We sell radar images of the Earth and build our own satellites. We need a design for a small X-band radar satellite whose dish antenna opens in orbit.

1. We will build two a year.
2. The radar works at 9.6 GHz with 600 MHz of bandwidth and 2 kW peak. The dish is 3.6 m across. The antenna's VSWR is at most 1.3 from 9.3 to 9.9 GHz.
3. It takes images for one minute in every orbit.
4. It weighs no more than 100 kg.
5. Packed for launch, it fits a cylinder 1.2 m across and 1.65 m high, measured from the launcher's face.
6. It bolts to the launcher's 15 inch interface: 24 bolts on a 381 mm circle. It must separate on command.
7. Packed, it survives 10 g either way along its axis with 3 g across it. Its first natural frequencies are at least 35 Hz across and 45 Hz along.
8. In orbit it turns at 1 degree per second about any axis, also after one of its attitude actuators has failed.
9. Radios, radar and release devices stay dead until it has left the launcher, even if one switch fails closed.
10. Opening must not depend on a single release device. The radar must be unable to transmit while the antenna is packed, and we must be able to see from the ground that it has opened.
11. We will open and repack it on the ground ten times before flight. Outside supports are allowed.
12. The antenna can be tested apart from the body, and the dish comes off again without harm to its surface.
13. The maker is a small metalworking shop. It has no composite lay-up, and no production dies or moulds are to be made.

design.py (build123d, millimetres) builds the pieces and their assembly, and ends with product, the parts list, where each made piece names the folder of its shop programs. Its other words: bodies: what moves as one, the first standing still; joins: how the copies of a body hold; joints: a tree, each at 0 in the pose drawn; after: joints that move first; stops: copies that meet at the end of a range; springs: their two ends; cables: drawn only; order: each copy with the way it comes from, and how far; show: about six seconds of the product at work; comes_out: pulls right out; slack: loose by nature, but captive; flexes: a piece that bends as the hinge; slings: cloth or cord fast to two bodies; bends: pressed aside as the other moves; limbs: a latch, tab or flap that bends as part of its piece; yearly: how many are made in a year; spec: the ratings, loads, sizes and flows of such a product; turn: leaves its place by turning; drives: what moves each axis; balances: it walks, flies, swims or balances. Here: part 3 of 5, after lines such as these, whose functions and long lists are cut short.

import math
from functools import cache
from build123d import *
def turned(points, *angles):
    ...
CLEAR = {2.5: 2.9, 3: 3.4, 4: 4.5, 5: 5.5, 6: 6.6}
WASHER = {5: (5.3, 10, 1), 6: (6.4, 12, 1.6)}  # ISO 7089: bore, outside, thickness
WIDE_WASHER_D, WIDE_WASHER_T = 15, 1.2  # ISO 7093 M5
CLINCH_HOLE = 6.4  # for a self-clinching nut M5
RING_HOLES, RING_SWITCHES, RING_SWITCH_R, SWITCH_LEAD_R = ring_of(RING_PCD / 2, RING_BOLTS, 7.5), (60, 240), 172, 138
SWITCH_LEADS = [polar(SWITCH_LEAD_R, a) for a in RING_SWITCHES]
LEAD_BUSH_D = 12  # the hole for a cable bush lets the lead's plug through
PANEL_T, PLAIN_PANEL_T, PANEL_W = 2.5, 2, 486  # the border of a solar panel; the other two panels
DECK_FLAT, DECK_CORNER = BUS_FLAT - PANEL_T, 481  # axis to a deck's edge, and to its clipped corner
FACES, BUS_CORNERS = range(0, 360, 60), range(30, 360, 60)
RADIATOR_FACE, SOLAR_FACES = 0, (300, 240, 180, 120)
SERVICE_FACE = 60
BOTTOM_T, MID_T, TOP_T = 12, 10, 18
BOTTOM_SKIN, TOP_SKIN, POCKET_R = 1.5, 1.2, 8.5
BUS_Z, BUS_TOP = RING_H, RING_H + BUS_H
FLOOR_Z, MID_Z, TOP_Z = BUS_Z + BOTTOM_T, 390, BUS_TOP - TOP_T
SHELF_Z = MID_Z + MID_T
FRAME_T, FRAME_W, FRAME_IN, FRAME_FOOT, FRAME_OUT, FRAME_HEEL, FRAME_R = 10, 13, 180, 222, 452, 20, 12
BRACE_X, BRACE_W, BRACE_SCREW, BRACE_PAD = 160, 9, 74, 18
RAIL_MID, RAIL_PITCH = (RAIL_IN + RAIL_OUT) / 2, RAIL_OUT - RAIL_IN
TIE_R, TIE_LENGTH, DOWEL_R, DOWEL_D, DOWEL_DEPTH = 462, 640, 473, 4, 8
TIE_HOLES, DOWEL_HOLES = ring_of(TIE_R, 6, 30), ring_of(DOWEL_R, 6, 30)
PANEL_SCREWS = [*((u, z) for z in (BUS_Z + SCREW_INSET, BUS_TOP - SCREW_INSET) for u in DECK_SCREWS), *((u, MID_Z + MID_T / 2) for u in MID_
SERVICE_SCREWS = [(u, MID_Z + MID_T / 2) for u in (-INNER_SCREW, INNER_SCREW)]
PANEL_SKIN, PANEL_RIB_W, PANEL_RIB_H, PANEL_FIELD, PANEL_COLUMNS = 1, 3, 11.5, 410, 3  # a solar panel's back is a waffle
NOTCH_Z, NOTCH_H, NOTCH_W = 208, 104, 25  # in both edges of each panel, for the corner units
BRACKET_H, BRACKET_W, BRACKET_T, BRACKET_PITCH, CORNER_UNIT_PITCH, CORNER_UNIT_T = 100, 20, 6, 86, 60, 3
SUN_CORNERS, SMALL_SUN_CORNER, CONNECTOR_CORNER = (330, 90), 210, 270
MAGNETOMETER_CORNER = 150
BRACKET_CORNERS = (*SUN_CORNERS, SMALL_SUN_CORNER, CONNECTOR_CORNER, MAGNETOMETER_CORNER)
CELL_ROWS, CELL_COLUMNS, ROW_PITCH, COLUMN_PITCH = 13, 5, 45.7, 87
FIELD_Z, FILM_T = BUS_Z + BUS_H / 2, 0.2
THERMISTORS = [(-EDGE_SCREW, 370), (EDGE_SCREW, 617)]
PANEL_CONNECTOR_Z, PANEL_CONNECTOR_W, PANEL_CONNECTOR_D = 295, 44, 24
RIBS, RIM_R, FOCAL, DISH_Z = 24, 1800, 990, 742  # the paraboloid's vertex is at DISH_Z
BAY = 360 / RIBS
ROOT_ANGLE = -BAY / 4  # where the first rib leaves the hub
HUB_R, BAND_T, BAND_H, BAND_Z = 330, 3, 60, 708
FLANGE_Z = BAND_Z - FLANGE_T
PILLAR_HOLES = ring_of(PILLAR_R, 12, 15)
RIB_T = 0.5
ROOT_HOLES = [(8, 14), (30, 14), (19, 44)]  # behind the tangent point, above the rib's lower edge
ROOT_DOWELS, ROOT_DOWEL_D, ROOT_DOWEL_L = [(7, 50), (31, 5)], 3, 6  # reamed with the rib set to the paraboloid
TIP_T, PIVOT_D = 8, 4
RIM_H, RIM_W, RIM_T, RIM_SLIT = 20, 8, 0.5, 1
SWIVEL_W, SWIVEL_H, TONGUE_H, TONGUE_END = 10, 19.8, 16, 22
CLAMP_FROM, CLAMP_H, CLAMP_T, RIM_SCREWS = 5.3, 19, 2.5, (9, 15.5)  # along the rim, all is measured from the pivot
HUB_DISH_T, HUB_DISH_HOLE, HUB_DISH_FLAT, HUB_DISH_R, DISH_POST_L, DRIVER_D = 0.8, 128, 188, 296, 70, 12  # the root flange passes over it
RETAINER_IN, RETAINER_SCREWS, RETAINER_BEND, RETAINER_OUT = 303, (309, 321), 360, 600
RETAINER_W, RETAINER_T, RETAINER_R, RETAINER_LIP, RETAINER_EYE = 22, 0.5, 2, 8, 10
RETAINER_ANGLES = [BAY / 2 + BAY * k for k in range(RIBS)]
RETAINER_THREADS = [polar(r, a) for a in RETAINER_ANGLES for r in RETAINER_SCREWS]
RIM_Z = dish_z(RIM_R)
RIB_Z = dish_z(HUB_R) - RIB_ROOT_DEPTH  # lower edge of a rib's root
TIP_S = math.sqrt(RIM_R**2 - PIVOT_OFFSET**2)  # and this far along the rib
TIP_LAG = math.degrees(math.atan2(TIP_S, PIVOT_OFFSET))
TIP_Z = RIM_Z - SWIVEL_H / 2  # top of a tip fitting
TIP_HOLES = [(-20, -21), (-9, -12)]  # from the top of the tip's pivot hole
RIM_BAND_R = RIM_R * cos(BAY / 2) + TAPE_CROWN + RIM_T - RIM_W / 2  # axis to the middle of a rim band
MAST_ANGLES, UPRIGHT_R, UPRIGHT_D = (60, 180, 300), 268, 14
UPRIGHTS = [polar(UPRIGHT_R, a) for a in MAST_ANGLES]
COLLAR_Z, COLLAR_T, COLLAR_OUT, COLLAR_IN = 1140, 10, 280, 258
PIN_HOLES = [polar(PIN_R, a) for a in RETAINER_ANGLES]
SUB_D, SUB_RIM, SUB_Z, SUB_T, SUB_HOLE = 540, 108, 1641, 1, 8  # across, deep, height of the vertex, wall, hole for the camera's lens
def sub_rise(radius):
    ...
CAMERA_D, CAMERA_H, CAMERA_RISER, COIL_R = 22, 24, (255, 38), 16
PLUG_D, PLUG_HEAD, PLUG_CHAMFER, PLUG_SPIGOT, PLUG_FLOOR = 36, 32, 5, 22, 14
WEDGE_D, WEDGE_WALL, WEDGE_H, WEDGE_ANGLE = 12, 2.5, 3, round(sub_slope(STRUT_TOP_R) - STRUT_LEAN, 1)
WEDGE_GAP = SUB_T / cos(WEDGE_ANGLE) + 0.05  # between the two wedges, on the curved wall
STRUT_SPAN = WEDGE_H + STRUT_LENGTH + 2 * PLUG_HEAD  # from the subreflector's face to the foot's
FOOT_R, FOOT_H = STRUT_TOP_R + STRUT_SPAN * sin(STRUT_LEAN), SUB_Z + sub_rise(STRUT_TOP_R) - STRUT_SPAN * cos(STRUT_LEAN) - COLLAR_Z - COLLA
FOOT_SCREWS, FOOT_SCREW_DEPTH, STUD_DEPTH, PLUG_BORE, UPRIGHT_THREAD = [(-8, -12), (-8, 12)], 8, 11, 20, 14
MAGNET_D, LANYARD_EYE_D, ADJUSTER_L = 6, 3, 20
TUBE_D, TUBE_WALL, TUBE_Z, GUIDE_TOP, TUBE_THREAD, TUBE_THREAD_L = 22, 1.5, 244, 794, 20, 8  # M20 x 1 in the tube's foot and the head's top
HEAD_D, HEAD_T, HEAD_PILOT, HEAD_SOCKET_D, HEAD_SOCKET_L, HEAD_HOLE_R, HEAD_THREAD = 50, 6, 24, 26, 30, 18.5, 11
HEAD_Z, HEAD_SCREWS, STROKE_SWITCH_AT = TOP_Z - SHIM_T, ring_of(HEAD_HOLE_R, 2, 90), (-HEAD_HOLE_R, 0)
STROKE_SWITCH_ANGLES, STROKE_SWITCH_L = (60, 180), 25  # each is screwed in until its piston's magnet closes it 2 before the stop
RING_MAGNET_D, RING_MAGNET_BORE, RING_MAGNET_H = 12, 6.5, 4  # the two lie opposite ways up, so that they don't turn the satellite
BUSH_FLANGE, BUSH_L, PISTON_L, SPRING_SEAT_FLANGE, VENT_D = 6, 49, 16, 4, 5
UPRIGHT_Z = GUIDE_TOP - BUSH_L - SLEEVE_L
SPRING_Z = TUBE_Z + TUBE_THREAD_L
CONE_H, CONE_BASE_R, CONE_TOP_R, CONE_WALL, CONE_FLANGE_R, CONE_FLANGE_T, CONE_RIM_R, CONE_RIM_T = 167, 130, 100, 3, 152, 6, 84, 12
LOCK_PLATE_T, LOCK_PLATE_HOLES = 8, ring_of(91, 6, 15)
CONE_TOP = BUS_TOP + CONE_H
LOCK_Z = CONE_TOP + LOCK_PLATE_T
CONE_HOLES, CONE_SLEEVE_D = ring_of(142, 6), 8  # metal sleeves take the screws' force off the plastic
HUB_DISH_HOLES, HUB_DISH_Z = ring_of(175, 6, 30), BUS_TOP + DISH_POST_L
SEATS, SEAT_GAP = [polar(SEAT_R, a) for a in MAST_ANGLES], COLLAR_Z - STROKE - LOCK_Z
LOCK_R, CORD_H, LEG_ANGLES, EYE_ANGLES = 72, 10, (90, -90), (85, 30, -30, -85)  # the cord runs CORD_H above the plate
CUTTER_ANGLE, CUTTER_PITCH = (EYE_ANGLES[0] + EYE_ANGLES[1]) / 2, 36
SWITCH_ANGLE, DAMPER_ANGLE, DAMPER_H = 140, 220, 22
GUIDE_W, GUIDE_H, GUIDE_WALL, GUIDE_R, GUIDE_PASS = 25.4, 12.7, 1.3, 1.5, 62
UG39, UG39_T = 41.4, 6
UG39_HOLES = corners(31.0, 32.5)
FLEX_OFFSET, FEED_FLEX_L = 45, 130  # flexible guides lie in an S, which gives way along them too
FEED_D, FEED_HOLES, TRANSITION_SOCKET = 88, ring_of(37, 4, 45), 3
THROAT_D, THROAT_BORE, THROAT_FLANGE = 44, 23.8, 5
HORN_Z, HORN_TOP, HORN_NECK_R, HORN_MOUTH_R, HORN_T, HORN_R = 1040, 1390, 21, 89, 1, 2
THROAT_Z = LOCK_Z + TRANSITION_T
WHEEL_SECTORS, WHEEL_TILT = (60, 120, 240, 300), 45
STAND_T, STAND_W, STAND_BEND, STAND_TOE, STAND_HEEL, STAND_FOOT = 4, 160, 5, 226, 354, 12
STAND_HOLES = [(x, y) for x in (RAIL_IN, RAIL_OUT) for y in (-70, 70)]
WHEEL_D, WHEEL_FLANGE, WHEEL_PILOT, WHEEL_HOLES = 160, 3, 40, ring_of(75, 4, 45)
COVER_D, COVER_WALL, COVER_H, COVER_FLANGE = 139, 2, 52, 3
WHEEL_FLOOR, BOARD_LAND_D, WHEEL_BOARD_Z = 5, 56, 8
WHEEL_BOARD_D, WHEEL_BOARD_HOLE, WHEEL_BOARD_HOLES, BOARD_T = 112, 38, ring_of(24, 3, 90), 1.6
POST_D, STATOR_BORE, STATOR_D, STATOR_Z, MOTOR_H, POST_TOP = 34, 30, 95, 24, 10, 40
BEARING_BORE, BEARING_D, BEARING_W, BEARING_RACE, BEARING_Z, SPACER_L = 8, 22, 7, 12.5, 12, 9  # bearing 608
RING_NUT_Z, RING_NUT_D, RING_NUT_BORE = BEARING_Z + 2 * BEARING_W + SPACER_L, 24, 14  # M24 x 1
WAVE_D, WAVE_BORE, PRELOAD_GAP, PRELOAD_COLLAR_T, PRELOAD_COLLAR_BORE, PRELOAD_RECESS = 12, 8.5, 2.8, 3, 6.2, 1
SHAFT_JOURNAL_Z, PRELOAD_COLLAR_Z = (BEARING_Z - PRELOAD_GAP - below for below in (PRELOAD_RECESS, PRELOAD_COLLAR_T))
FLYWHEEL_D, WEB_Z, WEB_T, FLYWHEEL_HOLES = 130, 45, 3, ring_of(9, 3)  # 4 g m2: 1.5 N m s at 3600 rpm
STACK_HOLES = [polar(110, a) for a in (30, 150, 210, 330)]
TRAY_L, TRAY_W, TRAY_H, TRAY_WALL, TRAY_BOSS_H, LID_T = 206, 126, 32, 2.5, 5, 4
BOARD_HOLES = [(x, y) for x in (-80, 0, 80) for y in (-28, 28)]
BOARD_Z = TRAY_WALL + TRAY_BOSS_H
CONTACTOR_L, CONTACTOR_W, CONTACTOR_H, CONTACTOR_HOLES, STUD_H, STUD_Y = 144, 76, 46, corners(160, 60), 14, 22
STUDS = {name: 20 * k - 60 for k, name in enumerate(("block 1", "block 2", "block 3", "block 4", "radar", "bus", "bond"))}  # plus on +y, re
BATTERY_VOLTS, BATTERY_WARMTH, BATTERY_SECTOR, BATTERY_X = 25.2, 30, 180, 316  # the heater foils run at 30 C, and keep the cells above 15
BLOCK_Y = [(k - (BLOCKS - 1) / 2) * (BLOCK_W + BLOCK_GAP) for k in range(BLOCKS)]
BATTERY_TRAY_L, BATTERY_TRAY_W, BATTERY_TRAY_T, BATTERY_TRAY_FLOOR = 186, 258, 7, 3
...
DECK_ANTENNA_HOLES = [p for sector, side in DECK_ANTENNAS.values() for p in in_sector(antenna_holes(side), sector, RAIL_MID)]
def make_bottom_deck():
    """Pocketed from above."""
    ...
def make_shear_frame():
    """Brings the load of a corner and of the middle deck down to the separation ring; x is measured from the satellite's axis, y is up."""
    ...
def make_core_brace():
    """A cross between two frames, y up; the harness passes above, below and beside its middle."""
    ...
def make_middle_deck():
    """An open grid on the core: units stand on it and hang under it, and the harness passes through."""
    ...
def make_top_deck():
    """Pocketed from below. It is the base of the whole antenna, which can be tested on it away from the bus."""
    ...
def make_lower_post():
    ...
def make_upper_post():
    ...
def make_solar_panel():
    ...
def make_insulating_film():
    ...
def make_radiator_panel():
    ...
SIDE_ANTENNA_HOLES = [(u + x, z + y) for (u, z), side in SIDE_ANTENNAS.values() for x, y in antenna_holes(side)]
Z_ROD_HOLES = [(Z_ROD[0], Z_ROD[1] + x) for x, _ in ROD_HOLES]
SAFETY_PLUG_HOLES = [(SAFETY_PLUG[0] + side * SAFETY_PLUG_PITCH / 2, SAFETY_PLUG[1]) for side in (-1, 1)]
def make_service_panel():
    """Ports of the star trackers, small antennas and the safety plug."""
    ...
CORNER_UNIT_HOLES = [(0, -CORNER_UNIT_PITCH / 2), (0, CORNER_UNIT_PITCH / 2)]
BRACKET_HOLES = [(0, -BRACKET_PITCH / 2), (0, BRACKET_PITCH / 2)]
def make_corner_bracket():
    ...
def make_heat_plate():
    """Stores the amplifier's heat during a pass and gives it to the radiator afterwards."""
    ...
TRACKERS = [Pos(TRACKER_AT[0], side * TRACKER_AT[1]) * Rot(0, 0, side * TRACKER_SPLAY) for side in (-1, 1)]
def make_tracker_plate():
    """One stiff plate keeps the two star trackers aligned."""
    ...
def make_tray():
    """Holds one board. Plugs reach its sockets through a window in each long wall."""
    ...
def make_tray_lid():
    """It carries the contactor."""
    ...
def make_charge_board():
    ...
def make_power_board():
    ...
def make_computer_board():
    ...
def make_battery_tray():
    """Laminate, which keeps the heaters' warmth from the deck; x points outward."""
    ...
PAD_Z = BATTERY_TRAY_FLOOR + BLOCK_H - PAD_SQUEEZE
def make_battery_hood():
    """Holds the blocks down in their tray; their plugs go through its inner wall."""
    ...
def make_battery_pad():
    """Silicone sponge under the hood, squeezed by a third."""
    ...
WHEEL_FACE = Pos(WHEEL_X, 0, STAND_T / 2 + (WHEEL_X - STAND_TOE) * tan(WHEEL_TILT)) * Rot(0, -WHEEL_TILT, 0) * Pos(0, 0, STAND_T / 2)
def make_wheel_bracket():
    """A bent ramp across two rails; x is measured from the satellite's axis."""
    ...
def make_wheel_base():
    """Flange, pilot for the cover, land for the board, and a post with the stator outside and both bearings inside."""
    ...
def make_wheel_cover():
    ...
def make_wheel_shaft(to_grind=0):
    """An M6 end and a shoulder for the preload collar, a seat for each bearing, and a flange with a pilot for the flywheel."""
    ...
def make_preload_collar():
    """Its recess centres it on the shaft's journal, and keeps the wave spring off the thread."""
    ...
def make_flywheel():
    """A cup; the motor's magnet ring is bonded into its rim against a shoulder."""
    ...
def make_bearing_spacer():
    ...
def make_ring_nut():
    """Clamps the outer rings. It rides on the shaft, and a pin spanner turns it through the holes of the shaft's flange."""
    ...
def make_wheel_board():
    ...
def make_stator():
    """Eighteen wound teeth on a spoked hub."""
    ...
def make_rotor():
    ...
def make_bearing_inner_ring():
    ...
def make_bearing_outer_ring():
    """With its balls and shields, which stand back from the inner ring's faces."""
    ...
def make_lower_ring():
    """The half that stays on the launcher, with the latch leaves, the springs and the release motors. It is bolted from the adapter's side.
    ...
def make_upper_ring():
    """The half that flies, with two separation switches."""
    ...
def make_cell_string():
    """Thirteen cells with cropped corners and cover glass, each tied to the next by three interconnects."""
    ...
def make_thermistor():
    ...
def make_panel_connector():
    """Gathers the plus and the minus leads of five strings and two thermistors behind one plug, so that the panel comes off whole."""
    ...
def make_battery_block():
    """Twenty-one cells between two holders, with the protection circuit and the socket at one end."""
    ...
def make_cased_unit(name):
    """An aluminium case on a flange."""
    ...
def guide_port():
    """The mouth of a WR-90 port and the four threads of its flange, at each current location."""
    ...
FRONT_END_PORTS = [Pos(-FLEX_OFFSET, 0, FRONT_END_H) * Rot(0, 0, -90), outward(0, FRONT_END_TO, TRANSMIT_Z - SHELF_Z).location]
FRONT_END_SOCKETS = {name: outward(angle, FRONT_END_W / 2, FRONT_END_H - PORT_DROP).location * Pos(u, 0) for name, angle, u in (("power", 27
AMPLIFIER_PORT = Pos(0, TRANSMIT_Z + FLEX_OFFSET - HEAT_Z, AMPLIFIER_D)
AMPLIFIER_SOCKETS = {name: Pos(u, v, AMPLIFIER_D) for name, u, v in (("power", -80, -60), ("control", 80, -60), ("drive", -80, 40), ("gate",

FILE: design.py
@cache
def make_flexible_guide(length):
    bend = (length - 4 * UG39_T) / 4
    with BuildPart() as guide:
        with BuildLine(Plane.YZ) as path:
            FilletPolyline((0, 0), (0, length / 2 - bend), (FLEX_OFFSET, length / 2 + bend), (FLEX_OFFSET, length), radius=2 * bend)
        sweep(guide_section(), path.line)
        for y, z in ((0, 0), (FLEX_OFFSET, length - UG39_T)):
            with BuildSketch(Plane((0, y, z))):
                RectangleRounded(UG39, UG39, 4)
                Rectangle(GUIDE_W - GUIDE_WALL, GUIDE_H - GUIDE_WALL, mode=Mode.SUBTRACT)
                with Locations(*UG39_HOLES):
                    Circle(CLEAR[4] / 2, mode=Mode.SUBTRACT)
            extrude(amount=UG39_T)
    return guide.part


@cache
def make_front_end():
    """Circulator, limiter and low-noise amplifier."""
    with BuildPart() as unit:
        Box(146, 90, UNIT_FLANGE, align=ON_FLOOR)
        with Locations(((FRONT_END_FROM + FRONT_END_TO) / 2, 0)):
            Box(FRONT_END_TO - FRONT_END_FROM, FRONT_END_W, FRONT_END_H, align=ON_FLOOR)
        with Locations(*FRONT_END_HOLES):
            Hole(CLEAR[4] / 2)
        with Locations(FRONT_END_SOCKETS["power"]):
            Box(22, 10, PORT_H, align=ON_FLOOR)
        with Locations(FRONT_END_SOCKETS["guard"], FRONT_END_SOCKETS["receive"]):
            Cylinder(4, PORT_H, align=ON_FLOOR)
        with Locations(*FRONT_END_PORTS):
            guide_port()
    return unit.part


@cache
def make_power_amplifier():
    """Six gallium nitride modules and their combiner."""
    with BuildPart() as unit:
        Box(AMPLIFIER_W, AMPLIFIER_H, AMPLIFIER_FLANGE, align=ON_FLOOR)
        with BuildSketch():
            RectangleRounded(AMPLIFIER_W - 32, AMPLIFIER_H, 6)
        extrude(amount=AMPLIFIER_D)
        with Locations(*AMPLIFIER_HOLES):
            Hole(CLEAR[5] / 2)
        with Locations(*AMPLIFIER_SOCKETS.values()):
            Box(30, 14, PORT_H, align=ON_FLOOR)
        with Locations(AMPLIFIER_PORT):
            guide_port()
    return unit.part


@cache
def make_contactor():
    """Contactor and fuses under two rows of M6 studs, one stud for each lug, with a barrier between the poles."""
    with BuildPart() as unit:
        with BuildSketch():
            RectangleRounded(CONTACTOR_L + 28, CONTACTOR_W, 4)
            with Locations(*CONTACTOR_HOLES):
                Circle(CLEAR[4] / 2, mode=Mode.SUBTRACT)
        extrude(amount=UNIT_FLANGE)
        Box(CONTACTOR_L, CONTACTOR_W, CONTACTOR_H, align=ON_FLOOR)
        Box(CONTACTOR_L, 3, CONTACTOR_H + STUD_H + 4, align=ON_FLOOR)
        with Locations(*[(x, side * STUD_Y, CONTACTOR_H) for name, x in STUDS.items() for side in (1, -1) if (name, side) != ("bond", 1)]):
            Cylinder(3, STUD_H, align=ON_FLOOR)
    return unit.part


@cache
def make_torque_rod():
    """A wound core between two feet."""
    with BuildPart() as rod:
        with Locations(*ROD_HOLES):
            Box(20, ROD_D, ROD_D + 2, align=ON_FLOOR)
        with Locations((0, 0, ROD_D / 2 + 1)):
            Cylinder(ROD_D / 2 - 1, ROD_PITCH, rotation=(0, 90, 0))
        with Locations(*[Pos(*p) * Rot(180, 0, 0) for p in ROD_HOLES]):
            Hole(4 / 2, 12)
    return rod.part


@cache
def make_star_tracker():
    """Hangs from z = 0 and looks along x through its baffle."""
    with BuildPart() as tracker:
        Box(TRACKER_BODY, TRACKER_BODY, TRACKER_DROP + TRACKER_BODY / 2, align=HANGING)
        with Locations(outward(0, TRACKER_BODY / 2, -TRACKER_DROP)):
            Cone(20, BAFFLE_D / 2, TRACKER_REACH - TRACKER_BODY / 2, align=ON_FLOOR)
            Cone(14, BAFFLE_D / 2 - 1.5, TRACKER_REACH - TRACKER_BODY / 2, align=ON_FLOOR, mode=Mode.SUBTRACT)
        with Locations(outward(180, TRACKER_BODY / 2, -TRACKER_DROP)):
            Box(20, 8, PORT_H, align=ON_FLOOR)
        with Locations(*TRACKER_HOLES):
            Hole(4 / 2, 9)
    return tracker.part


@cache
def make_patch_antenna(side):
    with BuildPart() as antenna:
        with BuildSketch():
            RectangleRounded(side, side, 4)
        extrude(amount=ANTENNA_T)
        Cylinder(3.2, 10, align=HANGING)
        with Locations(*antenna_holes(side)):
            Hole(3 / 2)
    return antenna.part


@cache
def make_safety_plug():
    """The socket's body goes through the panel; the plug stands on its flange, held by two screw locks."""
    with BuildPart() as plug:
        Box(SAFETY_PLUG_PITCH + 6, 12.5, 7, align=ON_FLOOR)
        Box(26.3, 11, 24, align=ON_FLOOR)
        Box(26.3, 9, 12, align=HANGING)
        with GridLocations(SAFETY_PLUG_PITCH, 0, 2, 1):
            Hole(3 / 2)
    return plug.part


@cache
def make_cable_bush():
    """Slit along one side, so that it goes onto a lead that has its plugs; the origin is under its collar."""
    with BuildPart() as bush:
        Cylinder(LEAD_BUSH_D / 2 + 2, 3, align=ON_FLOOR)
        Cylinder(LEAD_BUSH_D / 2 + 0.2, 6, align=HANGING)
        chamfer(bush.edges().sort_by(Axis.Z)[0], 0.4)
        Hole(5 / 2)
        Box(LEAD_BUSH_D, 0.3, 20, align=(Align.MIN, Align.CENTER, Align.CENTER), mode=Mode.SUBTRACT)
    return bush.part


def corner_unit(width, height, depth):
    with BuildPart() as unit:
        with BuildSketch():
            RectangleRounded(14, CORNER_UNIT_PITCH + 10, 3)
            with Locations(*CORNER_UNIT_HOLES):
                Circle(CLEAR[3] / 2, mode=Mode.SUBTRACT)
        extrude(amount=CORNER_UNIT_T)
        with BuildSketch():
            RectangleRounded(width, height, 2)
        extrude(amount=depth)
    return unit.part


@cache
def make_sun_sensor():
    return corner_unit(24, 50, 18)


@cache
def make_ground_connector():
    return corner_unit(20, 44, 16)


@cache
def make_mast_damper():
    """A reel on a viscous brake. Its lanyard lets the mast rise in two seconds and meet its stops at 50 mm/s."""
    return release_unit(DAMPER_H, 24)


@cache
def make_cord_adjuster():
    """A bored M8 screw whose head holds disc springs, on which the cord's knot bears. Screwed outward, it tightens the cord, and the springs take up its creep."""
    with BuildPart() as adjuster:
        with BuildSketch():
            RegularPolygon(17 / 2, 6, major_radius=False)
        extrude(amount=16)
        Cylinder(8 / 2, ADJUSTER_L, align=HANGING)
        Hole(3.5 / 2)
    return adjuster.part


@cache
def make_cord_eye():
    """The cord turns in its rounded bore, which lies along y."""
    with BuildPart() as eye:
        Cylinder(6, 4, align=ON_FLOOR)
        Cylinder(6 / 2, LOCK_PLATE_T - 1, align=HANGING)
        with Locations((0, 0, CORD_H)):
            Torus(5.5, 2.5, rotation=(90, 0, 0))
    return eye.part


@cache
def make_small_sensor():
    return corner_unit(20, 14, 12)


def release_unit(height, width=14):
    with BuildPart() as unit:
        Box(12, CUTTER_PITCH + 10, 2, align=ON_FLOOR)
        Box(width, CUTTER_PITCH - 10, height, align=ON_FLOOR)
        with GridLocations(0, CUTTER_PITCH, 1, 2):
            Hole(CLEAR[3] / 2)
    return unit.part


@cache
def make_cord_cutter():
    """The hold-down cord runs through it, past a heated blade."""
    with BuildPart() as cutter:
        add(release_unit(16))
        with Locations(outward(90, 0, CORD_H)):
            Hole(4 / 2)
    return cutter.part


@cache
def make_mast_switch():
    """Closed while the collar is down."""
    return release_unit(SEAT_GAP - 3)


@cache
def make_magnet():
    with BuildPart() as magnet:
        Cylinder(MAGNET_D / 2, 3, align=ON_FLOOR)
    return magnet.part


@cache
def make_stroke_switch():
    """A reed in a threaded barrel, closed while the mast is up; the origin is its tip."""
    with BuildPart() as switch:
        Cylinder(6 / 2, STROKE_SWITCH_L, align=HANGING)
        with BuildSketch(Plane.XY.offset(-STROKE_SWITCH_L)):
            RegularPolygon(7 / 2, 6, major_radius=False)
        extrude(amount=4)
    return switch.part


@cache
def make_camera():
    """Bonded behind the subreflector's vertex, which is the origin. Its lens looks through it, and sees every rib and the whole rim."""
    lens, body = SUB_HOLE / 2 - 0.1, CAMERA_D / 2
    with BuildPart() as camera:
        revolve(section_of((0, -1.5), (lens / 2, -1.2), (lens, 0), *[(r, sub_rise(r) + SUB_T + 0.03) for r in (lens, body)], (body, CAMERA_H - 1), (body - 1, CAMERA_H), (0, CAMERA_H)), Axis.Z)
    return camera.part


# ================================================================ Fasteners

CAP_HEAD = {2.5: (4.5, 2), 3: (5.5, 2.5), 4: (7, 3), 5: (8.5, 4), 6: (10, 5)}  # ISO 4762: head, key
BUTTON_HEAD = {3: (5.7, 1.65, 2), 4: (7.6, 2.2, 2.5), 6: (10.5, 3.3, 4)}  # ISO 7380: head, height, key


def screw(half_section, top, key):
    with BuildPart() as part:
        revolve(section_of(*half_section), Axis.Z)
        with BuildSketch(Plane.XY.offset(top)):
            RegularPolygon(key / 2, 6, major_radius=False)
        extrude(amount=-key / 2, mode=Mode.SUBTRACT)
    return part.part


@cache
def make_cap_screw(d, length):
    head, key = CAP_HEAD[d]
    return screw([(0, -length), (d / 2, -length), (d / 2, 0), (head / 2, 0), (head / 2, d), (0, d)], d, key)


@cache
def make_button_screw(d, length):
    head, high, key = BUTTON_HEAD[d]
    return screw([(0, -length), (d / 2, -length), (d / 2, 0), (head / 2, 0), (head / 2, 0.3 * high), (0.7 * key, high), (0, high)], high, key)


@cache
def make_countersunk_screw(d, length):
    """ISO 10642."""
    return screw([(0, -length), (d / 2, -length), (d / 2, -0.62 * d), (1.12 * d, 0), (0, 0)], 0, d - 2)


@cache
def make_shoulder_screw():
    """Shoulder 4 x 20, thread M3 x 5."""
    shoulder = PIVOT_D / 2 - 0.02
    return screw([(0, -5), (1.5, -5), (1.5, 0), (shoulder, 0), (shoulder, RIM_H), (3.5, RIM_H), (3.5, RIM_H + 3), (0, RIM_H + 3)], RIM_H + 3, 2)


@cache
def make_threaded_rod(length):
    with BuildPart() as rod:
        Cylinder(6 / 2, length, align=HANGING)
    return rod.part


@cache
def make_lock_nut():
    """ISO 7040 M6."""
    with BuildPart() as nut:
        with BuildSketch():
            RegularPolygon(10 / 2, 6, major_radius=False)
        extrude(amount=5.2)
        Cylinder(9.4 / 2, 7, align=ON_FLOOR)
        Hole(6 / 2)
    return nut.part


@cache
def make_thin_nut():
    """ISO 4035 M8."""
    with BuildPart() as nut:
        with BuildSketch():
            RegularPolygon(13 / 2, 6, major_radius=False)
        extrude(amount=4)
        Hole(8 / 2)
    return nut.part


@cache
def make_clinch_nut():
    with BuildPart() as nut:
        Cylinder(8.7 / 2, 2, align=ON_FLOOR)
        Cylinder(CLINCH_HOLE / 2, 0.9, align=HANGING)
        Hole(5 / 2)
    return nut.part


@cache
def make_dish_post():
    """A hexagon spacer M4, with a stud at its foot and a thread in its top."""
    with BuildPart() as post:
        with BuildSketch():
            RegularPolygon(8 / 2, 6, major_radius=False)
        extrude(amount=DISH_POST_L)
        Cylinder(4 / 2, 8, align=HANGING)
        with Locations((0, 0, DISH_POST_L)):
            Hole(4 / 2, 10)
    return post.part


@cache
def make_ring(outside, bore, height):
    with BuildPart() as ring:
        Cylinder(outside / 2, height, align=ON_FLOOR)
        Hole(bore / 2)
    return ring.part


def make_washer(d):
    bore, outside, thickness = WASHER[d]
    return make_ring(outside, bore, thickness)


@cache
def make_dowel(d, length):
    with BuildPart() as dowel:
        Cylinder(d / 2, length, align=ON_FLOOR)
        chamfer(dowel.edges().filter_by(GeomType.CIRCLE), d / 10)
    return dowel.part


@cache
def make_insert(d, length):
    with BuildPart() as insert:
        Cylinder((d + 1) / 2, length, align=HANGING)
        Hole(d / 2)
    return insert.part


# ================================================================ Where every copy stands

OVER = Rot(180, 0, 0)


def level(points, z, turn=Pos()):
    return [Pos(x, y, z) * turn for x, y in points]


def within(frames, *places):
    return [frame * place for frame in frames for place in places]


def sectors(*angles):
    return [Rot(0, 0, a) for a in angles]


def side_of(angle):
    return outward(angle, DECK_FLAT).location


BAYS = sectors(*(ROOT_ANGLE + BAY * k for k in range(RIBS)))  # in each, the rib leaves the hub at +x and runs toward -y
RIB_FRAME = Plane(origin=(HUB_R + RIB_T, 0, RIB_Z), x_dir=(0, -1, 0), z_dir=(-1, 0, 0)).location
TIP_FRAME = RIB_FRAME * Pos(TIP_S, TIP_Z - RIB_Z, -TIP_T / 2)
SWIVEL_FRAME = Rot(0, 0, -TIP_LAG) * Pos(RIM_R, 0, RIM_Z)
MAST = sectors(*MAST_ANGLES)
STRUTS = [on_subreflector(a) for a in MAST_ANGLES]
GUIDES = within(MAST, Pos(UPRIGHT_R, 0, HEAD_Z))
CLAMPS = within(within(BAYS, SWIVEL_FRAME), *TONGUES)
WHEELS = within(sectors(*WHEEL_SECTORS), Pos(0, 0, FLOOR_Z) * WHEEL_FACE)
BEARINGS = within(WHEELS, Pos(0, 0, BEARING_Z), Pos(0, 0, RING_NUT_Z - BEARING_W))
BATTERY_FRAME = Rot(0, 0, BATTERY_SECTOR) * Pos(BATTERY_X, 0, FLOOR_Z)
BOARDS = ("Charge board", "Power board", "Computer board")
*TRAYS, LID_FRAME = [Pos(0, 0, FLOOR_Z + k * TRAY_H) for k in range(len(BOARDS) + 1)]
CONTACTOR_FRAME = LID_FRAME * Pos(0, 0, LID_T)
SOLAR_SIDES, SERVICE_SIDE, RADIATOR_SIDE = [side_of(a) for a in SOLAR_FACES], side_of(SERVICE_FACE), side_of(RADIATOR_FACE)
BRACKETS = {a: outward(a, DECK_CORNER, NOTCH_Z).location for a in BRACKET_CORNERS}
CORNER_UNITS = {a: bracket * Pos(0, 0, BRACKET_T) for a, bracket in BRACKETS.items()}
HEAT_FRAME = RADIATOR_SIDE * Pos(0, HEAT_Z, -HEAT_T)
AMPLIFIER_FRAME = HEAT_FRAME * Rot(0, 180, 0)
FEED_FLEX, TRANSMIT_FLEX = (Pos(0, 0, SHELF_Z) * port for port in FRONT_END_PORTS)
FEED_FRAME = FEED_FLEX * Pos(0, FLEX_OFFSET, FEED_FLEX_L)
TRACKER_FRAME = Rot(0, 0, SERVICE_FACE) * Pos(0, 0, MID_Z - TRACKER_PLATE_T)
UNITS = {name: Rot(0, 0, sector) * Pos(RAIL_MID, y, SHELF_Z) for name, (sector, y, *_) in SHELF_UNITS.items()}
UNITS |= {name: Rot(0, 0, sector) * Pos(RAIL_MID, y, MID_Z) * OVER for name, (sector, y, *_) in HUNG_UNITS.items()}
ANTENNA_SIDES = {name: side for name, (_, side) in (SIDE_ANTENNAS | DECK_ANTENNAS).items()}
RIM_BANDS = within(BAYS, outward(-TIP_LAG - BAY / 2, RIM_BAND_R, RIM_Z).location)
SKIN = PANEL_T + FILM_T
BUSHES = {"Bottom deck": level(SWITCH_LEADS, BUS_Z + BOTTOM_SKIN), "Lock plate": level(LOCK_LEADS, LOCK_Z), "Top deck": level([DECK_BUSH_AT], BUS_TOP),
          "Hub dish": [Pos(0, 0, HUB_DISH_Z) * DISH_BUSH], "Subreflector": [Pos(0, 0, SUB_Z) * SUB_BUSH]}

PLACES = {
    "Lower ring": [Pos()],
    "Upper ring": [Pos()],
    "Ring bolt": level(RING_HOLES, FLOOR_Z),
    "Bottom deck": [Pos(0, 0, BUS_Z)],
    "Middle deck": [Pos(0, 0, MID_Z)],
    "Top deck": [Pos(0, 0, TOP_Z)],
    "Shear frame": [outward(a - 90, -FRAME_T / 2, FLOOR_Z).location for a in BUS_CORNERS],
    "Core brace": [outward(a, BRACE_X - FRAME_T / 2, FLOOR_Z).location for a in FACES],
    "Core foot screw": level(CORE_FOOT_HOLES, BUS_Z, OVER),
    "Core head screw": level(CORE_HEAD_HOLES, SHELF_Z),
    "Lower post": within(sectors(*BUS_CORNERS), Pos(TIE_R, 0, FLOOR_Z)),
    "Upper post": within(sectors(*BUS_CORNERS), Pos(TIE_R, 0, SHELF_Z)),
    "End dowel": [*level(DOWEL_HOLES, FLOOR_Z - DOWEL_DEPTH), *level(DOWEL_HOLES, TOP_Z - DOWEL_DEPTH)],
    "Middle dowel": level(DOWEL_HOLES, MID_Z + MID_T / 2 - 12),
    "Tie rod": level(TIE_HOLES, BUS_Z + TIE_LENGTH + 1),
    "Tie washer": level(TIE_HOLES, BUS_TOP),
    "Tie nut": level(TIE_HOLES, BUS_TOP + WASHER[6][2]),
    "Solar panel": SOLAR_SIDES,
    "Insulating film": within(SOLAR_SIDES, Pos(0, 0, PANEL_T)),
    "Cell string": within(SOLAR_SIDES, *[Pos((k - CELL_COLUMNS // 2) * COLUMN_PITCH, FIELD_Z, SKIN) * Rot(0, 0, 180 * k) for k in range(CELL_COLUMNS)]),
    "Panel thermistor": within(SOLAR_SIDES, *level(THERMISTORS, SKIN)),
    "Panel connector": within(SOLAR_SIDES, Pos(0, PANEL_CONNECTOR_Z, PANEL_T - PANEL_SKIN)),
    "Service panel": [SERVICE_SIDE],
    "Radiator panel": [RADIATOR_SIDE],
    "Panel screw": [*within(SOLAR_SIDES, *level(PANEL_SCREWS, PANEL_T)), *within([SERVICE_SIDE], *level(PANEL_SCREWS + SERVICE_SCREWS, PLAIN_PANEL_T)),
                    *within([RADIATOR_SIDE], *level(PANEL_SCREWS + [(u, HEAT_Z + v) for u, v in HEAT_HOLES], PLAIN_PANEL_T))],
    "Corner bracket": list(BRACKETS.values()),
    "Bracket screw": within(BRACKETS.values(), *level(BRACKET_HOLES, BRACKET_T)),
    "Sun sensor": [CORNER_UNITS[a] for a in SUN_CORNERS],
    "Small sun sensor": [CORNER_UNITS[SMALL_SUN_CORNER]],
    "Ground connector": [CORNER_UNITS[CONNECTOR_CORNER]],
    "Magnetometer": [CORNER_UNITS[MAGNETOMETER_CORNER]],
    "Corner unit screw": within(CORNER_UNITS.values(), *level(CORNER_UNIT_HOLES, CORNER_UNIT_T)),
    **{name: [SERVICE_SIDE * Pos(*place, PLAIN_PANEL_T)] for name, (place, _) in SIDE_ANTENNAS.items()},
    **{name: [Rot(0, 0, sector) * Pos(RAIL_MID, 0, BUS_Z) * OVER] for name, (sector, _) in DECK_ANTENNAS.items()},
    "Safety plug": [SERVICE_SIDE * Pos(*SAFETY_PLUG, PLAIN_PANEL_T)],
    "Antenna screw": within([SERVICE_SIDE], *level(SIDE_ANTENNA_HOLES + SAFETY_PLUG_HOLES, 0, OVER)),
    "Deck antenna screw": level(DECK_ANTENNA_HOLES, BUS_Z + BOTTOM_SKIN),

    "Torque rod": [Pos(0, -ROD_OFFSET, SHELF_Z), Pos(-ROD_OFFSET, 0, MID_Z) * Rot(0, 0, 90) * OVER, SERVICE_SIDE * Pos(*Z_ROD) * Rot(0, 0, 90) * OVER],
    "Rod screw": [*level(X_ROD_HOLES, MID_Z, OVER), *level(Y_ROD_HOLES, SHELF_Z)],
    "Panel rod screw": within([SERVICE_SIDE], *level(Z_ROD_HOLES, PLAIN_PANEL_T)),
    "Wheel bracket": within(sectors(*WHEEL_SECTORS), Pos(0, 0, FLOOR_Z)),
    "Wheel base": WHEELS,
    "Cable bush": [place for places in BUSHES.values() for place in places],
    "Wheel board": within(WHEELS, Pos(0, 0, WHEEL_BOARD_Z)),
    "Wheel board screw": within(WHEELS, *level(WHEEL_BOARD_HOLES, WHEEL_BOARD_Z + BOARD_T)),
    "Stator": within(WHEELS, Pos(0, 0, STATOR_Z)),
    "Rotor": within(WHEELS, Pos(0, 0, STATOR_Z)),
    "Bearing inner ring": BEARINGS,
    "Bearing outer ring": BEARINGS,
    "Bearing spacer": within(WHEELS, Pos(0, 0, BEARING_Z + BEARING_W)),
    "Ring nut": within(WHEELS, Pos(0, 0, RING_NUT_Z)),
    "Wheel shaft": WHEELS,
    "Wave washer": within(WHEELS, Pos(0, 0, BEARING_Z - PRELOAD_GAP)),
    "Preload collar": within(WHEELS, Pos(0, 0, PRELOAD_COLLAR_Z)),
    "Preload nut": within(WHEELS, Pos(0, 0, PRELOAD_COLLAR_Z) * OVER),
    "Flywheel": WHEELS,
    "Flywheel screw": within(WHEELS, *level(FLYWHEEL_HOLES, WEB_Z + WEB_T)),
    "Wheel cover": within(WHEELS, Pos(0, 0, WHEEL_FLANGE)),
    "Wheel screw": within(WHEELS, *level(WHEEL_HOLES, WHEEL_FLANGE + COVER_FLANGE)),
    "Wheel bracket screw": level(turned(STAND_HOLES, *WHEEL_SECTORS), FLOOR_Z + STAND_T),
    "Battery tray": [BATTERY_FRAME],
    "Battery block": [BATTERY_FRAME * Pos(0, y, BATTERY_TRAY_FLOOR) * Rot(0, 0, -90) for y in BLOCK_Y],
    "Battery pad": [BATTERY_FRAME * Pos(0, 0, PAD_Z)],
    "Battery hood": [BATTERY_FRAME * Pos(0, 0, BATTERY_TRAY_T)],
    "Battery screw": within([BATTERY_FRAME], *level(BATTERY_HOLES, BATTERY_TRAY_T + BATTERY_HOOD_T)),
    "Tray": TRAYS,
    **{board: [tray * Pos(0, 0, BOARD_Z)] for board, tray in zip(BOARDS, TRAYS)},
    "Board screw": within(TRAYS, *level(BOARD_HOLES, BOARD_Z + BOARD_T)),
    "Tray lid": [LID_FRAME],
    "Stack screw": within([LID_FRAME], *level(STACK_HOLES, LID_T)),
    "Contactor": [CONTACTOR_FRAME],
    "Contactor screw": within([CONTACTOR_FRAME], *level(CONTACTOR_HOLES, UNIT_FLANGE)),
    **{name: [place] for name, place in UNITS.items()},
    "Front end": [Pos(0, 0, SHELF_Z)],
    "Shelf screw": [*(UNITS[name] * place for name in SHELF_UNITS for place in level(unit_holes(name), UNIT_FLANGE)), *level(FRONT_END_HOLES, SHELF_Z + UNIT_FLANGE)],
    "Hanger screw": [*(UNITS[name] * place for name in HUNG_UNITS for place in level(unit_holes(name), UNIT_FLANGE)), *within([TRACKER_FRAME * Pos(RAIL_MID, 0)], *level(TRACKER_PLATE_HOLES, 0, OVER))],
    "Tracker plate": [TRACKER_FRAME * Pos(RAIL_MID, 0)],
    "Star tracker": within([TRACKER_FRAME], *TRACKERS),
    "Tracker screw": within(within([TRACKER_FRAME], *TRACKERS), *level(TRACKER_HOLES, TRACKER_PLATE_T)),
    "Heat plate": [HEAT_FRAME],
    "Heat plate screw": level(HEAT_FOOT_HOLES, MID_Z, OVER),
    "Power amplifier": [AMPLIFIER_FRAME],
    "Amplifier screw": within([AMPLIFIER_FRAME], *level(AMPLIFIER_HOLES, AMPLIFIER_FLANGE)),
    "Transmit guide": [TRANSMIT_FLEX],
    "Flexible feed guide": [FEED_FLEX],
    "Feed guide": [FEED_FRAME],
    "Guide flange": [FEED_FRAME],
    "Guide screw": within([TRANSMIT_FLEX, AMPLIFIER_FRAME * AMPLIFIER_PORT, FEED_FLEX, FEED_FRAME * OVER], *level(UG39_HOLES, UG39_T)),
    "Feed transition": [Pos(0, 0, LOCK_Z) * Rot(0, 0, 90)],
    "Horn throat": [Pos(0, 0, THROAT_Z)],
    "Horn": [Pos(0, 0, HORN_Z)],
    "Feed screw": level(FEED_HOLES, THROAT_Z + THROAT_FLANGE),
    "Feed insert": level(LOCK_PLATE_HOLES, CONE_TOP),
    "Hub cone": [Pos(0, 0, BUS_TOP)],
    "Cone sleeve": level(CONE_HOLES, BUS_TOP),
    "Cone washer": level(CONE_HOLES, BUS_TOP + CONE_FLANGE_T),
    "Cone screw": level(CONE_HOLES, BUS_TOP + CONE_FLANGE_T + WIDE_WASHER_T),
    "Dish post": level(HUB_DISH_HOLES, BUS_TOP),
    "Hub dish": [Pos(0, 0, HUB_DISH_Z)],
    "Hub dish screw": level(HUB_DISH_HOLES, HUB_DISH_Z + HUB_DISH_T),
    "Lock plate": [Pos(0, 0, CONE_TOP)],
    "Lock plate screw": level(LOCK_PLATE_HOLES, LOCK_Z),
    "Mast seat": level(SEATS, LOCK_Z),
    "Seat screw": level(SEATS, CONE_TOP, OVER),
    "Cord eye": within(sectors(*EYE_ANGLES), Pos(LOCK_R, 0, LOCK_Z)),
    "Cord cutter": within([Pos(0, 0, LOCK_Z)], *CUTTERS),
    "Mast switch": [Pos(0, 0, LOCK_Z) * MAST_SWITCH],
    "Mast damper": [Pos(0, 0, LOCK_Z) * MAST_DAMPER],
    "Release screw": level(RELEASE_HOLES, LOCK_Z + 2),
    "Hub pillar": level(PILLAR_HOLES, BUS_TOP),
    "Root flange": [Pos(0, 0, FLANGE_Z)],
    "Root band": [Pos(0, 0, BAND_Z)],
    "Mesh ring": [Pos()],
    "Hub nut": level(PILLAR_HOLES, BAND_Z),
    "Hub screw": level(PILLAR_HOLES, TOP_Z, OVER),
    "Retainer": within(sectors(*RETAINER_ANGLES), Pos(RETAINER_IN, 0, FLANGE_Z - RETAINER_T)),
    "Retainer cord": within(sectors(*RETAINER_ANGLES), Pos(RETAINER_OUT - RETAINER_EYE, 0, FLANGE_Z)),
    "Retainer screw": level(RETAINER_THREADS, FLANGE_Z - RETAINER_T, OVER),
    "Rib": within(BAYS, RIB_FRAME),
    "Root plate": within(BAYS, Pos(0, 0, RIB_Z)),
    "Root bolt": within(round_the_hub(ROOT_HOLES, HUB_R - BAND_T), OVER),
    "Root dowel": round_the_hub(ROOT_DOWELS, HUB_R - BAND_T),
    "Rib tip": within(BAYS, TIP_FRAME),
    "Tip screw": within(BAYS, *[TIP_FRAME * place for place in level(TIP_HOLES, TIP_T / 2 + RIB_T)]),
    "Pivot screw": within(BAYS, SWIVEL_FRAME * Pos(0, 0, -SWIVEL_H / 2)),
    "Rim swivel": within(BAYS, SWIVEL_FRAME),
    "Rim band": RIM_BANDS,
    "Rim spring": within(RIM_BANDS, Pos(0, 0, RIM_W / 2 - RIM_T)),
    "Rim clamp": CLAMPS,
    "Rim screw": within(CLAMPS, *within(TONGUE_THREADS, Pos(0, 0, CLAMP_T))),
    "Mesh gore": within(BAYS, GORE_FRAME),
    "Spring seat": level(UPRIGHTS, TUBE_Z - SPRING_SEAT_FLANGE),
    "Guide tube": level(UPRIGHTS, TUBE_Z),
    "Guide head": GUIDES,
    "Focus shim": GUIDES,
    "Guide head screw": within(GUIDES, *level(HEAD_SCREWS, -HEAD_T, OVER)),
    "Stroke switch": within(sectors(*STROKE_SWITCH_ANGLES), Pos(UPRIGHT_R, 0, HEAD_Z - 0.5) * Pos(*STROKE_SWITCH_AT)),
    "Piston magnet": within(sectors(*STROKE_SWITCH_ANGLES), Pos(UPRIGHT_R, 0, UPRIGHT_Z - RING_MAGNET_H - 0.2)),
    "Lift spring": level(UPRIGHTS, SPRING_Z),
    "Guide bush": level(UPRIGHTS, GUIDE_TOP),
    "Piston": level(UPRIGHTS, UPRIGHT_Z - PISTON_L),
    "Piston washer": level(UPRIGHTS, UPRIGHT_Z - PISTON_L, OVER),
    "Piston screw": level(UPRIGHTS, UPRIGHT_Z - PISTON_L - WASHER[6][2], OVER),
    "Upright": level(UPRIGHTS, UPRIGHT_Z),
    "Stop sleeve": level(UPRIGHTS, UPRIGHT_Z),
    "Collar": [Pos(0, 0, COLLAR_Z)],
    "Collar screw": level(UPRIGHTS, COLLAR_Z + COLLAR_T),
    "Release pin": level(PIN_HOLES, COLLAR_Z),
    "Magnet": level([MAGNET_AT], COLLAR_Z),
    "Cord adjuster": level(CORD_LEGS, COLLAR_Z + ADJUSTER_L),
    "Adjuster nut": level(CORD_LEGS, COLLAR_Z + COLLAR_T),
    "Strut foot": within(MAST, Pos(FOOT_R, 0, COLLAR_Z + COLLAR_T)),
    "Foot screw": within(within(MAST, Pos(FOOT_R, 0)), *level(FOOT_SCREWS, COLLAR_Z, OVER)),
    "Strut stud": within(STRUTS, Pos(0, 0, STUD_DEPTH - STRUT_SPAN)),
    "Strut plug": within(STRUTS, Pos(0, 0, -STRUT_SPAN), Pos(0, 0, -WEDGE_H) * OVER),
    "Strut": within(STRUTS, Pos(0, 0, PLUG_HEAD - STRUT_SPAN)),
    "Strut wedge": [*within(STRUTS, Pos(0, 0, -WEDGE_H)), *within(STRUTS, Pos(0, 0, WEDGE_GAP + WEDGE_H) * Rot(0, 180, 0))],
    "Subreflector": [Pos(0, 0, SUB_Z)],
    "Subreflector screw": within(STRUTS, Pos(0, 0, WEDGE_GAP + WEDGE_H)),
    "Lifting lug": within(MAST, Pos(LUG_R, 0, SUB_Z + SUB_RIM)),
    "Camera": [Pos(0, 0, SUB_Z)],
}

if __name__ == "__main__":
    assembly = Compound(children=[
        PLACES["Lower ring"][0] * make_lower_ring(),  # Lower ring-1
        PLACES["Upper ring"][0] * make_upper_ring(),  # Upper ring-1
        *[place * make_cap_screw(6, 20) for place in PLACES["Ring bolt"]],  # Ring bolt
        PLACES["Bottom deck"][0] * make_bottom_deck(),  # Bottom deck-1
        PLACES["Middle deck"][0] * make_middle_deck(),  # Middle deck-1
        PLACES["Top deck"][0] * make_top_deck(),  # Top deck-1
        *[place * make_shear_frame() for place in PLACES["Shear frame"]],  # Shear frame
        *[place * make_core_brace() for place in PLACES["Core brace"]],  # Core brace
        *[place * make_countersunk_screw(5, 25) for place in PLACES["Core foot screw"]],  # Core foot screw
        *[place * make_cap_screw(5, 20) for place in PLACES["Core head screw"]],  # Core head screw
        *[place * make_lower_post() for place in PLACES["Lower post"]],  # Lower post
        *[place * make_upper_post() for place in PLACES["Upper post"]],  # Upper post
        *[place * make_dowel(DOWEL_D, 16) for place in PLACES["End dowel"]],  # End dowel
        *[place * make_dowel(DOWEL_D, 24) for place in PLACES["Middle dowel"]],  # Middle dowel
        *[place * make_threaded_rod(TIE_LENGTH) for place in PLACES["Tie rod"]],  # Tie rod
        *[place * make_washer(6) for place in PLACES["Tie washer"]],  # Tie washer
        *[place * make_lock_nut() for place in PLACES["Tie nut"]],  # Tie nut
        *[place * make_solar_panel() for place in PLACES["Solar panel"]],  # Solar panel
        *[place * make_insulating_film() for place in PLACES["Insulating film"]],  # Insulating film
        *[place * make_cell_string() for place in PLACES["Cell string"]],  # Cell string
        *[place * make_thermistor() for place in PLACES["Panel thermistor"]],  # Panel thermistor
        *[place * make_panel_connector() for place in PLACES["Panel connector"]],  # Panel connector
        PLACES["Service panel"][0] * make_service_panel(),  # Service panel-1
        PLACES["Radiator panel"][0] * make_radiator_panel(),  # Radiator panel-1
        *[place * make_button_screw(4, 8) for place in PLACES["Panel screw"]],  # Panel screw
        *[place * make_corner_bracket() for place in PLACES["Corner bracket"]],  # Corner bracket
        *[place * make_cap_screw(3, 12) for place in PLACES["Bracket screw"]],  # Bracket screw
        *[place * make_sun_sensor() for place in PLACES["Sun sensor"]],  # Sun sensor
        PLACES["Small sun sensor"][0] * make_small_sensor(),  # Small sun sensor-1
        PLACES["Ground connector"][0] * make_ground_connector(),  # Ground connector-1
        PLACES["Magnetometer"][0] * make_small_sensor(),  # Magnetometer-1
        *[place * make_cap_screw(3, 8) for place in PLACES["Corner unit screw"]],  # Corner unit screw
        PLACES["X-band antenna"][0] * make_patch_antenna(ANTENNA_SIDES["X-band antenna"]),  # X-band antenna-1
        PLACES["Navigation antenna"][0] * make_patch_antenna(ANTENNA_SIDES["Navigation antenna"]),  # Navigation antenna-1
        PLACES["S-band antenna"][0] * make_patch_antenna(ANTENNA_SIDES["S-band antenna"]),  # S-band antenna-1
        PLACES["Second S-band antenna"][0] * make_patch_antenna(ANTENNA_SIDES["Second S-band antenna"]),  # Second S-band antenna-1
        PLACES["Safety plug"][0] * make_safety_plug(),  # Safety plug-1
        *[place * make_cap_screw(3, 8) for place in PLACES["Antenna screw"]],  # Antenna screw
        *[place * make_cap_screw(3, 8) for place in PLACES["Deck antenna screw"]],  # Deck antenna screw
        *[place * make_torque_rod() for place in PLACES["Torque rod"]],  # Torque rod
        *[place * make_cap_screw(4, 20) for place in PLACES["Rod screw"]],  # Rod screw
        *[place * make_button_screw(4, 12) for place in PLACES["Panel rod screw"]],  # Panel rod screw
        *[place * make_wheel_bracket() for place in PLACES["Wheel bracket"]],  # Wheel bracket
        *[place * make_wheel_base() for place in PLACES["Wheel base"]],  # Wheel base
        *[place * make_cable_bush() for place in PLACES["Cable bush"]],  # Cable bush
        *[place * make_wheel_board() for place in PLACES["Wheel board"]],  # Wheel board
        *[place * make_cap_screw(2.5, 8) for place in PLACES["Wheel board screw"]],  # Wheel board screw
        *[place * make_stator() for place in PLACES["Stator"]],  # Stator
        *[place * make_rotor() for place in PLACES["Rotor"]],  # Rotor
        *[place * make_bearing_inner_ring() for place in PLACES["Bearing inner ring"]],  # Bearing inner ring
        *[place * make_bearing_outer_ring() for place in PLACES["Bearing outer ring"]],  # Bearing outer ring
        *[place * make_bearing_spacer() for place in PLACES["Bearing spacer"]],  # Bearing spacer
        *[place * make_ring_nut() for place in PLACES["Ring nut"]],  # Ring nut
        *[place * make_wheel_shaft() for place in PLACES["Wheel shaft"]],  # Wheel shaft
        *[place * make_ring(WAVE_D, WAVE_BORE, PRELOAD_GAP) for place in PLACES["Wave washer"]],  # Wave washer
        *[place * make_preload_collar() for place in PLACES["Preload collar"]],  # Preload collar
        *[place * make_lock_nut() for place in PLACES["Preload nut"]],  # Preload nut
        *[place * make_flywheel() for place in PLACES["Flywheel"]],  # Flywheel
        *[place * make_button_screw(3, 6) for place in PLACES["Flywheel screw"]],  # Flywheel screw
        *[place * make_wheel_cover() for place in PLACES["Wheel cover"]],  # Wheel cover
        *[place * make_cap_screw(4, 10) for place in PLACES["Wheel screw"]],  # Wheel screw
        *[place * make_cap_screw(4, 12) for place in PLACES["Wheel bracket screw"]],  # Wheel bracket screw
        PLACES["Battery tray"][0] * make_battery_tray(),  # Battery tray-1
        *[place * make_battery_block() for place in PLACES["Battery block"]],  # Battery block
        PLACES["Battery pad"][0] * make_battery_pad(),  # Battery pad-1
        PLACES["Battery hood"][0] * make_battery_hood(),  # Battery hood-1
        *[place * make_cap_screw(4, 16) for place in PLACES["Battery screw"]],  # Battery screw
        *[place * make_tray() for place in PLACES["Tray"]],  # Tray
        PLACES["Charge board"][0] * make_charge_board(),  # Charge board-1
        PLACES["Power board"][0] * make_power_board(),  # Power board-1
        PLACES["Computer board"][0] * make_computer_board(),  # Computer board-1
        *[place * make_cap_screw(3, 8) for place in PLACES["Board screw"]],  # Board screw
        PLACES["Tray lid"][0] * make_tray_lid(),  # Tray lid-1
        *[place * make_cap_screw(5, 110) for place in PLACES["Stack screw"]],  # Stack screw
        PLACES["Contactor"][0] * make_contactor(),  # Contactor-1
        *[place * make_cap_screw(4, 8) for place in PLACES["Contactor screw"]],  # Contactor screw
        PLACES["Radar digital unit"][0] * make_cased_unit("Radar digital unit"),  # Radar digital unit-1
        PLACES["Frequency converter"][0] * make_cased_unit("Frequency converter"),  # Frequency converter-1
        PLACES["Radar supply"][0] * make_cased_unit("Radar supply"),  # Radar supply-1
        PLACES["Data recorder"][0] * make_cased_unit("Data recorder"),  # Data recorder-1
        PLACES["X-band transmitter"][0] * make_cased_unit("X-band transmitter"),  # X-band transmitter-1
        PLACES["Navigation receiver"][0] * make_cased_unit("Navigation receiver"),  # Navigation receiver-1
        PLACES["S-band transceiver"][0] * make_cased_unit("S-band transceiver"),  # S-band transceiver-1
        PLACES["Gyro unit"][0] * make_cased_unit("Gyro unit"),  # Gyro unit-1
        PLACES["Front end"][0] * make_front_end(),  # Front end-1
        *[place * make_cap_screw(4, 12) for place in PLACES["Shelf screw"]],  # Shelf screw
        *[place * make_cap_screw(4, 12) for place in PLACES["Hanger screw"]],  # Hanger screw
        PLACES["Tracker plate"][0] * make_tracker_plate(),  # Tracker plate-1
        *[place * make_star_tracker() for place in PLACES["Star tracker"]],  # Star tracker
        *[place * make_cap_screw(4, 12) for place in PLACES["Tracker screw"]],  # Tracker screw
        PLACES["Heat plate"][0] * make_heat_plate(),  # Heat plate-1
        *[place * make_cap_screw(5, 20) for place in PLACES["Heat plate screw"]],  # Heat plate screw
        PLACES["Power amplifier"][0] * make_power_amplifier(),  # Power amplifier-1
        *[place * make_cap_screw(5, 16) for place in PLACES["Amplifier screw"]],  # Amplifier screw
        PLACES["Feed guide"][0] * make_feed_guide(),  # Feed guide-1
        PLACES["Flexible feed guide"][0] * make_flexible_guide(FEED_FLEX_L),  # Flexible feed guide-1
        PLACES["Transmit guide"][0] * make_flexible_guide(TRANSMIT_LENGTH),  # Transmit guide-1
        PLACES["Guide flange"][0] * make_guide_flange(),  # Guide flange-1
        *[place * make_cap_screw(4, 12) for place in PLACES["Guide screw"]],  # Guide screw
        PLACES["Feed transition"][0] * make_feed_transition(),  # Feed transition-1
        PLACES["Horn throat"][0] * make_horn_throat(),  # Horn throat-1
        PLACES["Horn"][0] * make_horn(),  # Horn-1
        *[place * make_cap_screw(4, 25) for place in PLACES["Feed screw"]],  # Feed screw
        *[place * make_insert(4, 8) for place in PLACES["Feed insert"]],  # Feed insert
        PLACES["Hub cone"][0] * make_hub_cone(),  # Hub cone-1

        *[place * make_ring(CONE_SLEEVE_D, WASHER[5][0], CONE_FLANGE_T) for place in PLACES["Cone sleeve"]],  # Cone sleeve
        *[place * make_ring(WIDE_WASHER_D, WASHER[5][0], WIDE_WASHER_T) for place in PLACES["Cone washer"]],  # Cone washer
        *[place * make_cap_screw(5, 16) for place in PLACES["Cone screw"]],  # Cone screw
        *[place * make_dish_post() for place in PLACES["Dish post"]],  # Dish post
        PLACES["Hub dish"][0] * make_hub_dish(),  # Hub dish-1
        *[place * make_button_screw(4, 8) for place in PLACES["Hub dish screw"]],  # Hub dish screw
        PLACES["Lock plate"][0] * make_lock_plate(),  # Lock plate-1
        *[place * make_cap_screw(4, 16) for place in PLACES["Lock plate screw"]],  # Lock plate screw
        *[place * make_mast_seat() for place in PLACES["Mast seat"]],  # Mast seat
        *[place * make_countersunk_screw(5, 20) for place in PLACES["Seat screw"]],  # Seat screw
        *[place * make_cord_eye() for place in PLACES["Cord eye"]],  # Cord eye
        *[place * make_cord_cutter() for place in PLACES["Cord cutter"]],  # Cord cutter
        PLACES["Mast switch"][0] * make_mast_switch(),  # Mast switch-1
        PLACES["Mast damper"][0] * make_mast_damper(),  # Mast damper-1
        *[place * make_cap_screw(3, 8) for place in PLACES["Release screw"]],  # Release screw
        *[place * make_hub_pillar() for place in PLACES["Hub pillar"]],  # Hub pillar
        PLACES["Root flange"][0] * make_root_flange(),  # Root flange-1
        PLACES["Root band"][0] * make_root_band(),  # Root band-1
        PLACES["Mesh ring"][0] * make_mesh_ring(),  # Mesh ring-1
        *[place * make_clinch_nut() for place in PLACES["Hub nut"]],  # Hub nut
        *[place * make_cap_screw(5, 50) for place in PLACES["Hub screw"]],  # Hub screw
        *[place * make_retainer() for place in PLACES["Retainer"]],  # Retainer
        *[place * make_retainer_cord() for place in PLACES["Retainer cord"]],  # Retainer cord
        *[place * make_button_screw(3, 4) for place in PLACES["Retainer screw"]],  # Retainer screw
        *[place * make_rib() for place in PLACES["Rib"]],  # Rib
        *[place * make_root_plate() for place in PLACES["Root plate"]],  # Root plate
        *[place * make_button_screw(3, 6) for place in PLACES["Root bolt"]],  # Root bolt
        *[place * make_dowel(ROOT_DOWEL_D, ROOT_DOWEL_L) for place in PLACES["Root dowel"]],  # Root dowel
        *[place * make_rib_tip() for place in PLACES["Rib tip"]],  # Rib tip
        *[place * make_button_screw(3, 8) for place in PLACES["Tip screw"]],  # Tip screw
        *[place * make_shoulder_screw() for place in PLACES["Pivot screw"]],  # Pivot screw
        *[place * make_rim_swivel() for place in PLACES["Rim swivel"]],  # Rim swivel
        *[place * make_rim_band() for place in PLACES["Rim band"]],  # Rim band
        *[place * make_rim_spring() for place in PLACES["Rim spring"]],  # Rim spring
        *[place * make_rim_clamp() for place in PLACES["Rim clamp"]],  # Rim clamp
        *[place * make_button_screw(3, 8) for place in PLACES["Rim screw"]],  # Rim screw
        *[place * make_mesh_gore() for place in PLACES["Mesh gore"]],  # Mesh gore
        *[place * make_spring_seat() for place in PLACES["Spring seat"]],  # Spring seat
        *[place * make_guide_tube() for place in PLACES["Guide tube"]],  # Guide tube
        *[place * make_guide_head() for place in PLACES["Guide head"]],  # Guide head
        *[place * make_focus_shim() for place in PLACES["Focus shim"]],  # Focus shim
        *[place * make_cap_screw(4, 16) for place in PLACES["Guide head screw"]],  # Guide head screw
        *[place * make_stroke_switch() for place in PLACES["Stroke switch"]],  # Stroke switch
        *[place * make_ring(RING_MAGNET_D, RING_MAGNET_BORE, RING_MAGNET_H) for place in PLACES["Piston magnet"]],  # Piston magnet
        *[place * make_lift_spring() for place in PLACES["Lift spring"]],  # Lift spring
        *[place * make_guide_bush() for place in PLACES["Guide bush"]],  # Guide bush
        *[place * make_piston() for place in PLACES["Piston"]],  # Piston
        *[place * make_washer(6) for place in PLACES["Piston washer"]],  # Piston washer
        *[place * make_cap_screw(6, 30) for place in PLACES["Piston screw"]],  # Piston screw
        *[place * make_upright() for place in PLACES["Upright"]],  # Upright
        *[place * make_stop_sleeve() for place in PLACES["Stop sleeve"]],  # Stop sleeve
        PLACES["Collar"][0] * make_collar(),  # Collar-1
        *[place * make_countersunk_screw(6, 20) for place in PLACES["Collar screw"]],  # Collar screw
        *[place * make_release_pin() for place in PLACES["Release pin"]],  # Release pin
        PLACES["Magnet"][0] * make_magnet(),  # Magnet-1
        *[place * make_cord_adjuster() for place in PLACES["Cord adjuster"]],  # Cord adjuster
        *[place * make_thin_nut() for place in PLACES["Adjuster nut"]],  # Adjuster nut
        *[place * make_strut_foot() for place in PLACES["Strut foot"]],  # Strut foot
        *[place * make_cap_screw(4, 16) for place in PLACES["Foot screw"]],  # Foot screw
        *[place * make_threaded_rod(20) for place in PLACES["Strut stud"]],  # Strut stud
        *[place * make_strut_plug() for place in PLACES["Strut plug"]],  # Strut plug
        *[place * make_strut() for place in PLACES["Strut"]],  # Strut
        *[place * make_strut_wedge() for place in PLACES["Strut wedge"]],  # Strut wedge
        PLACES["Subreflector"][0] * make_subreflector(),  # Subreflector-1
        *[place * make_button_screw(6, 16) for place in PLACES["Subreflector screw"]],  # Subreflector screw
        *[place * make_lifting_lug() for place in PLACES["Lifting lug"]],  # Lifting lug
        PLACES["Camera"][0] * make_camera(),  # Camera-1
    ])


# ================================================================ The product

UP, DOWN = (0, 0, 1), (0, 0, -1)


def copies(*pieces, part=0, of=1):
    """The names of these pieces' copies, or of one of so many equal shares of each."""
    return [f"{piece}-{k + 1}" for piece in pieces for n in [len(PLACES[piece]) // of] for k in range(part * n, (part + 1) * n)]


def point(place, x=0, y=0, z=0):
    return [round(v, 2) for v in (place * Pos(x, y, z)).position]


def way_of(place, x=0, y=0, z=1):
    return [round(v, 5) for v in (place * Pos(x, y, z)).position - place.position]
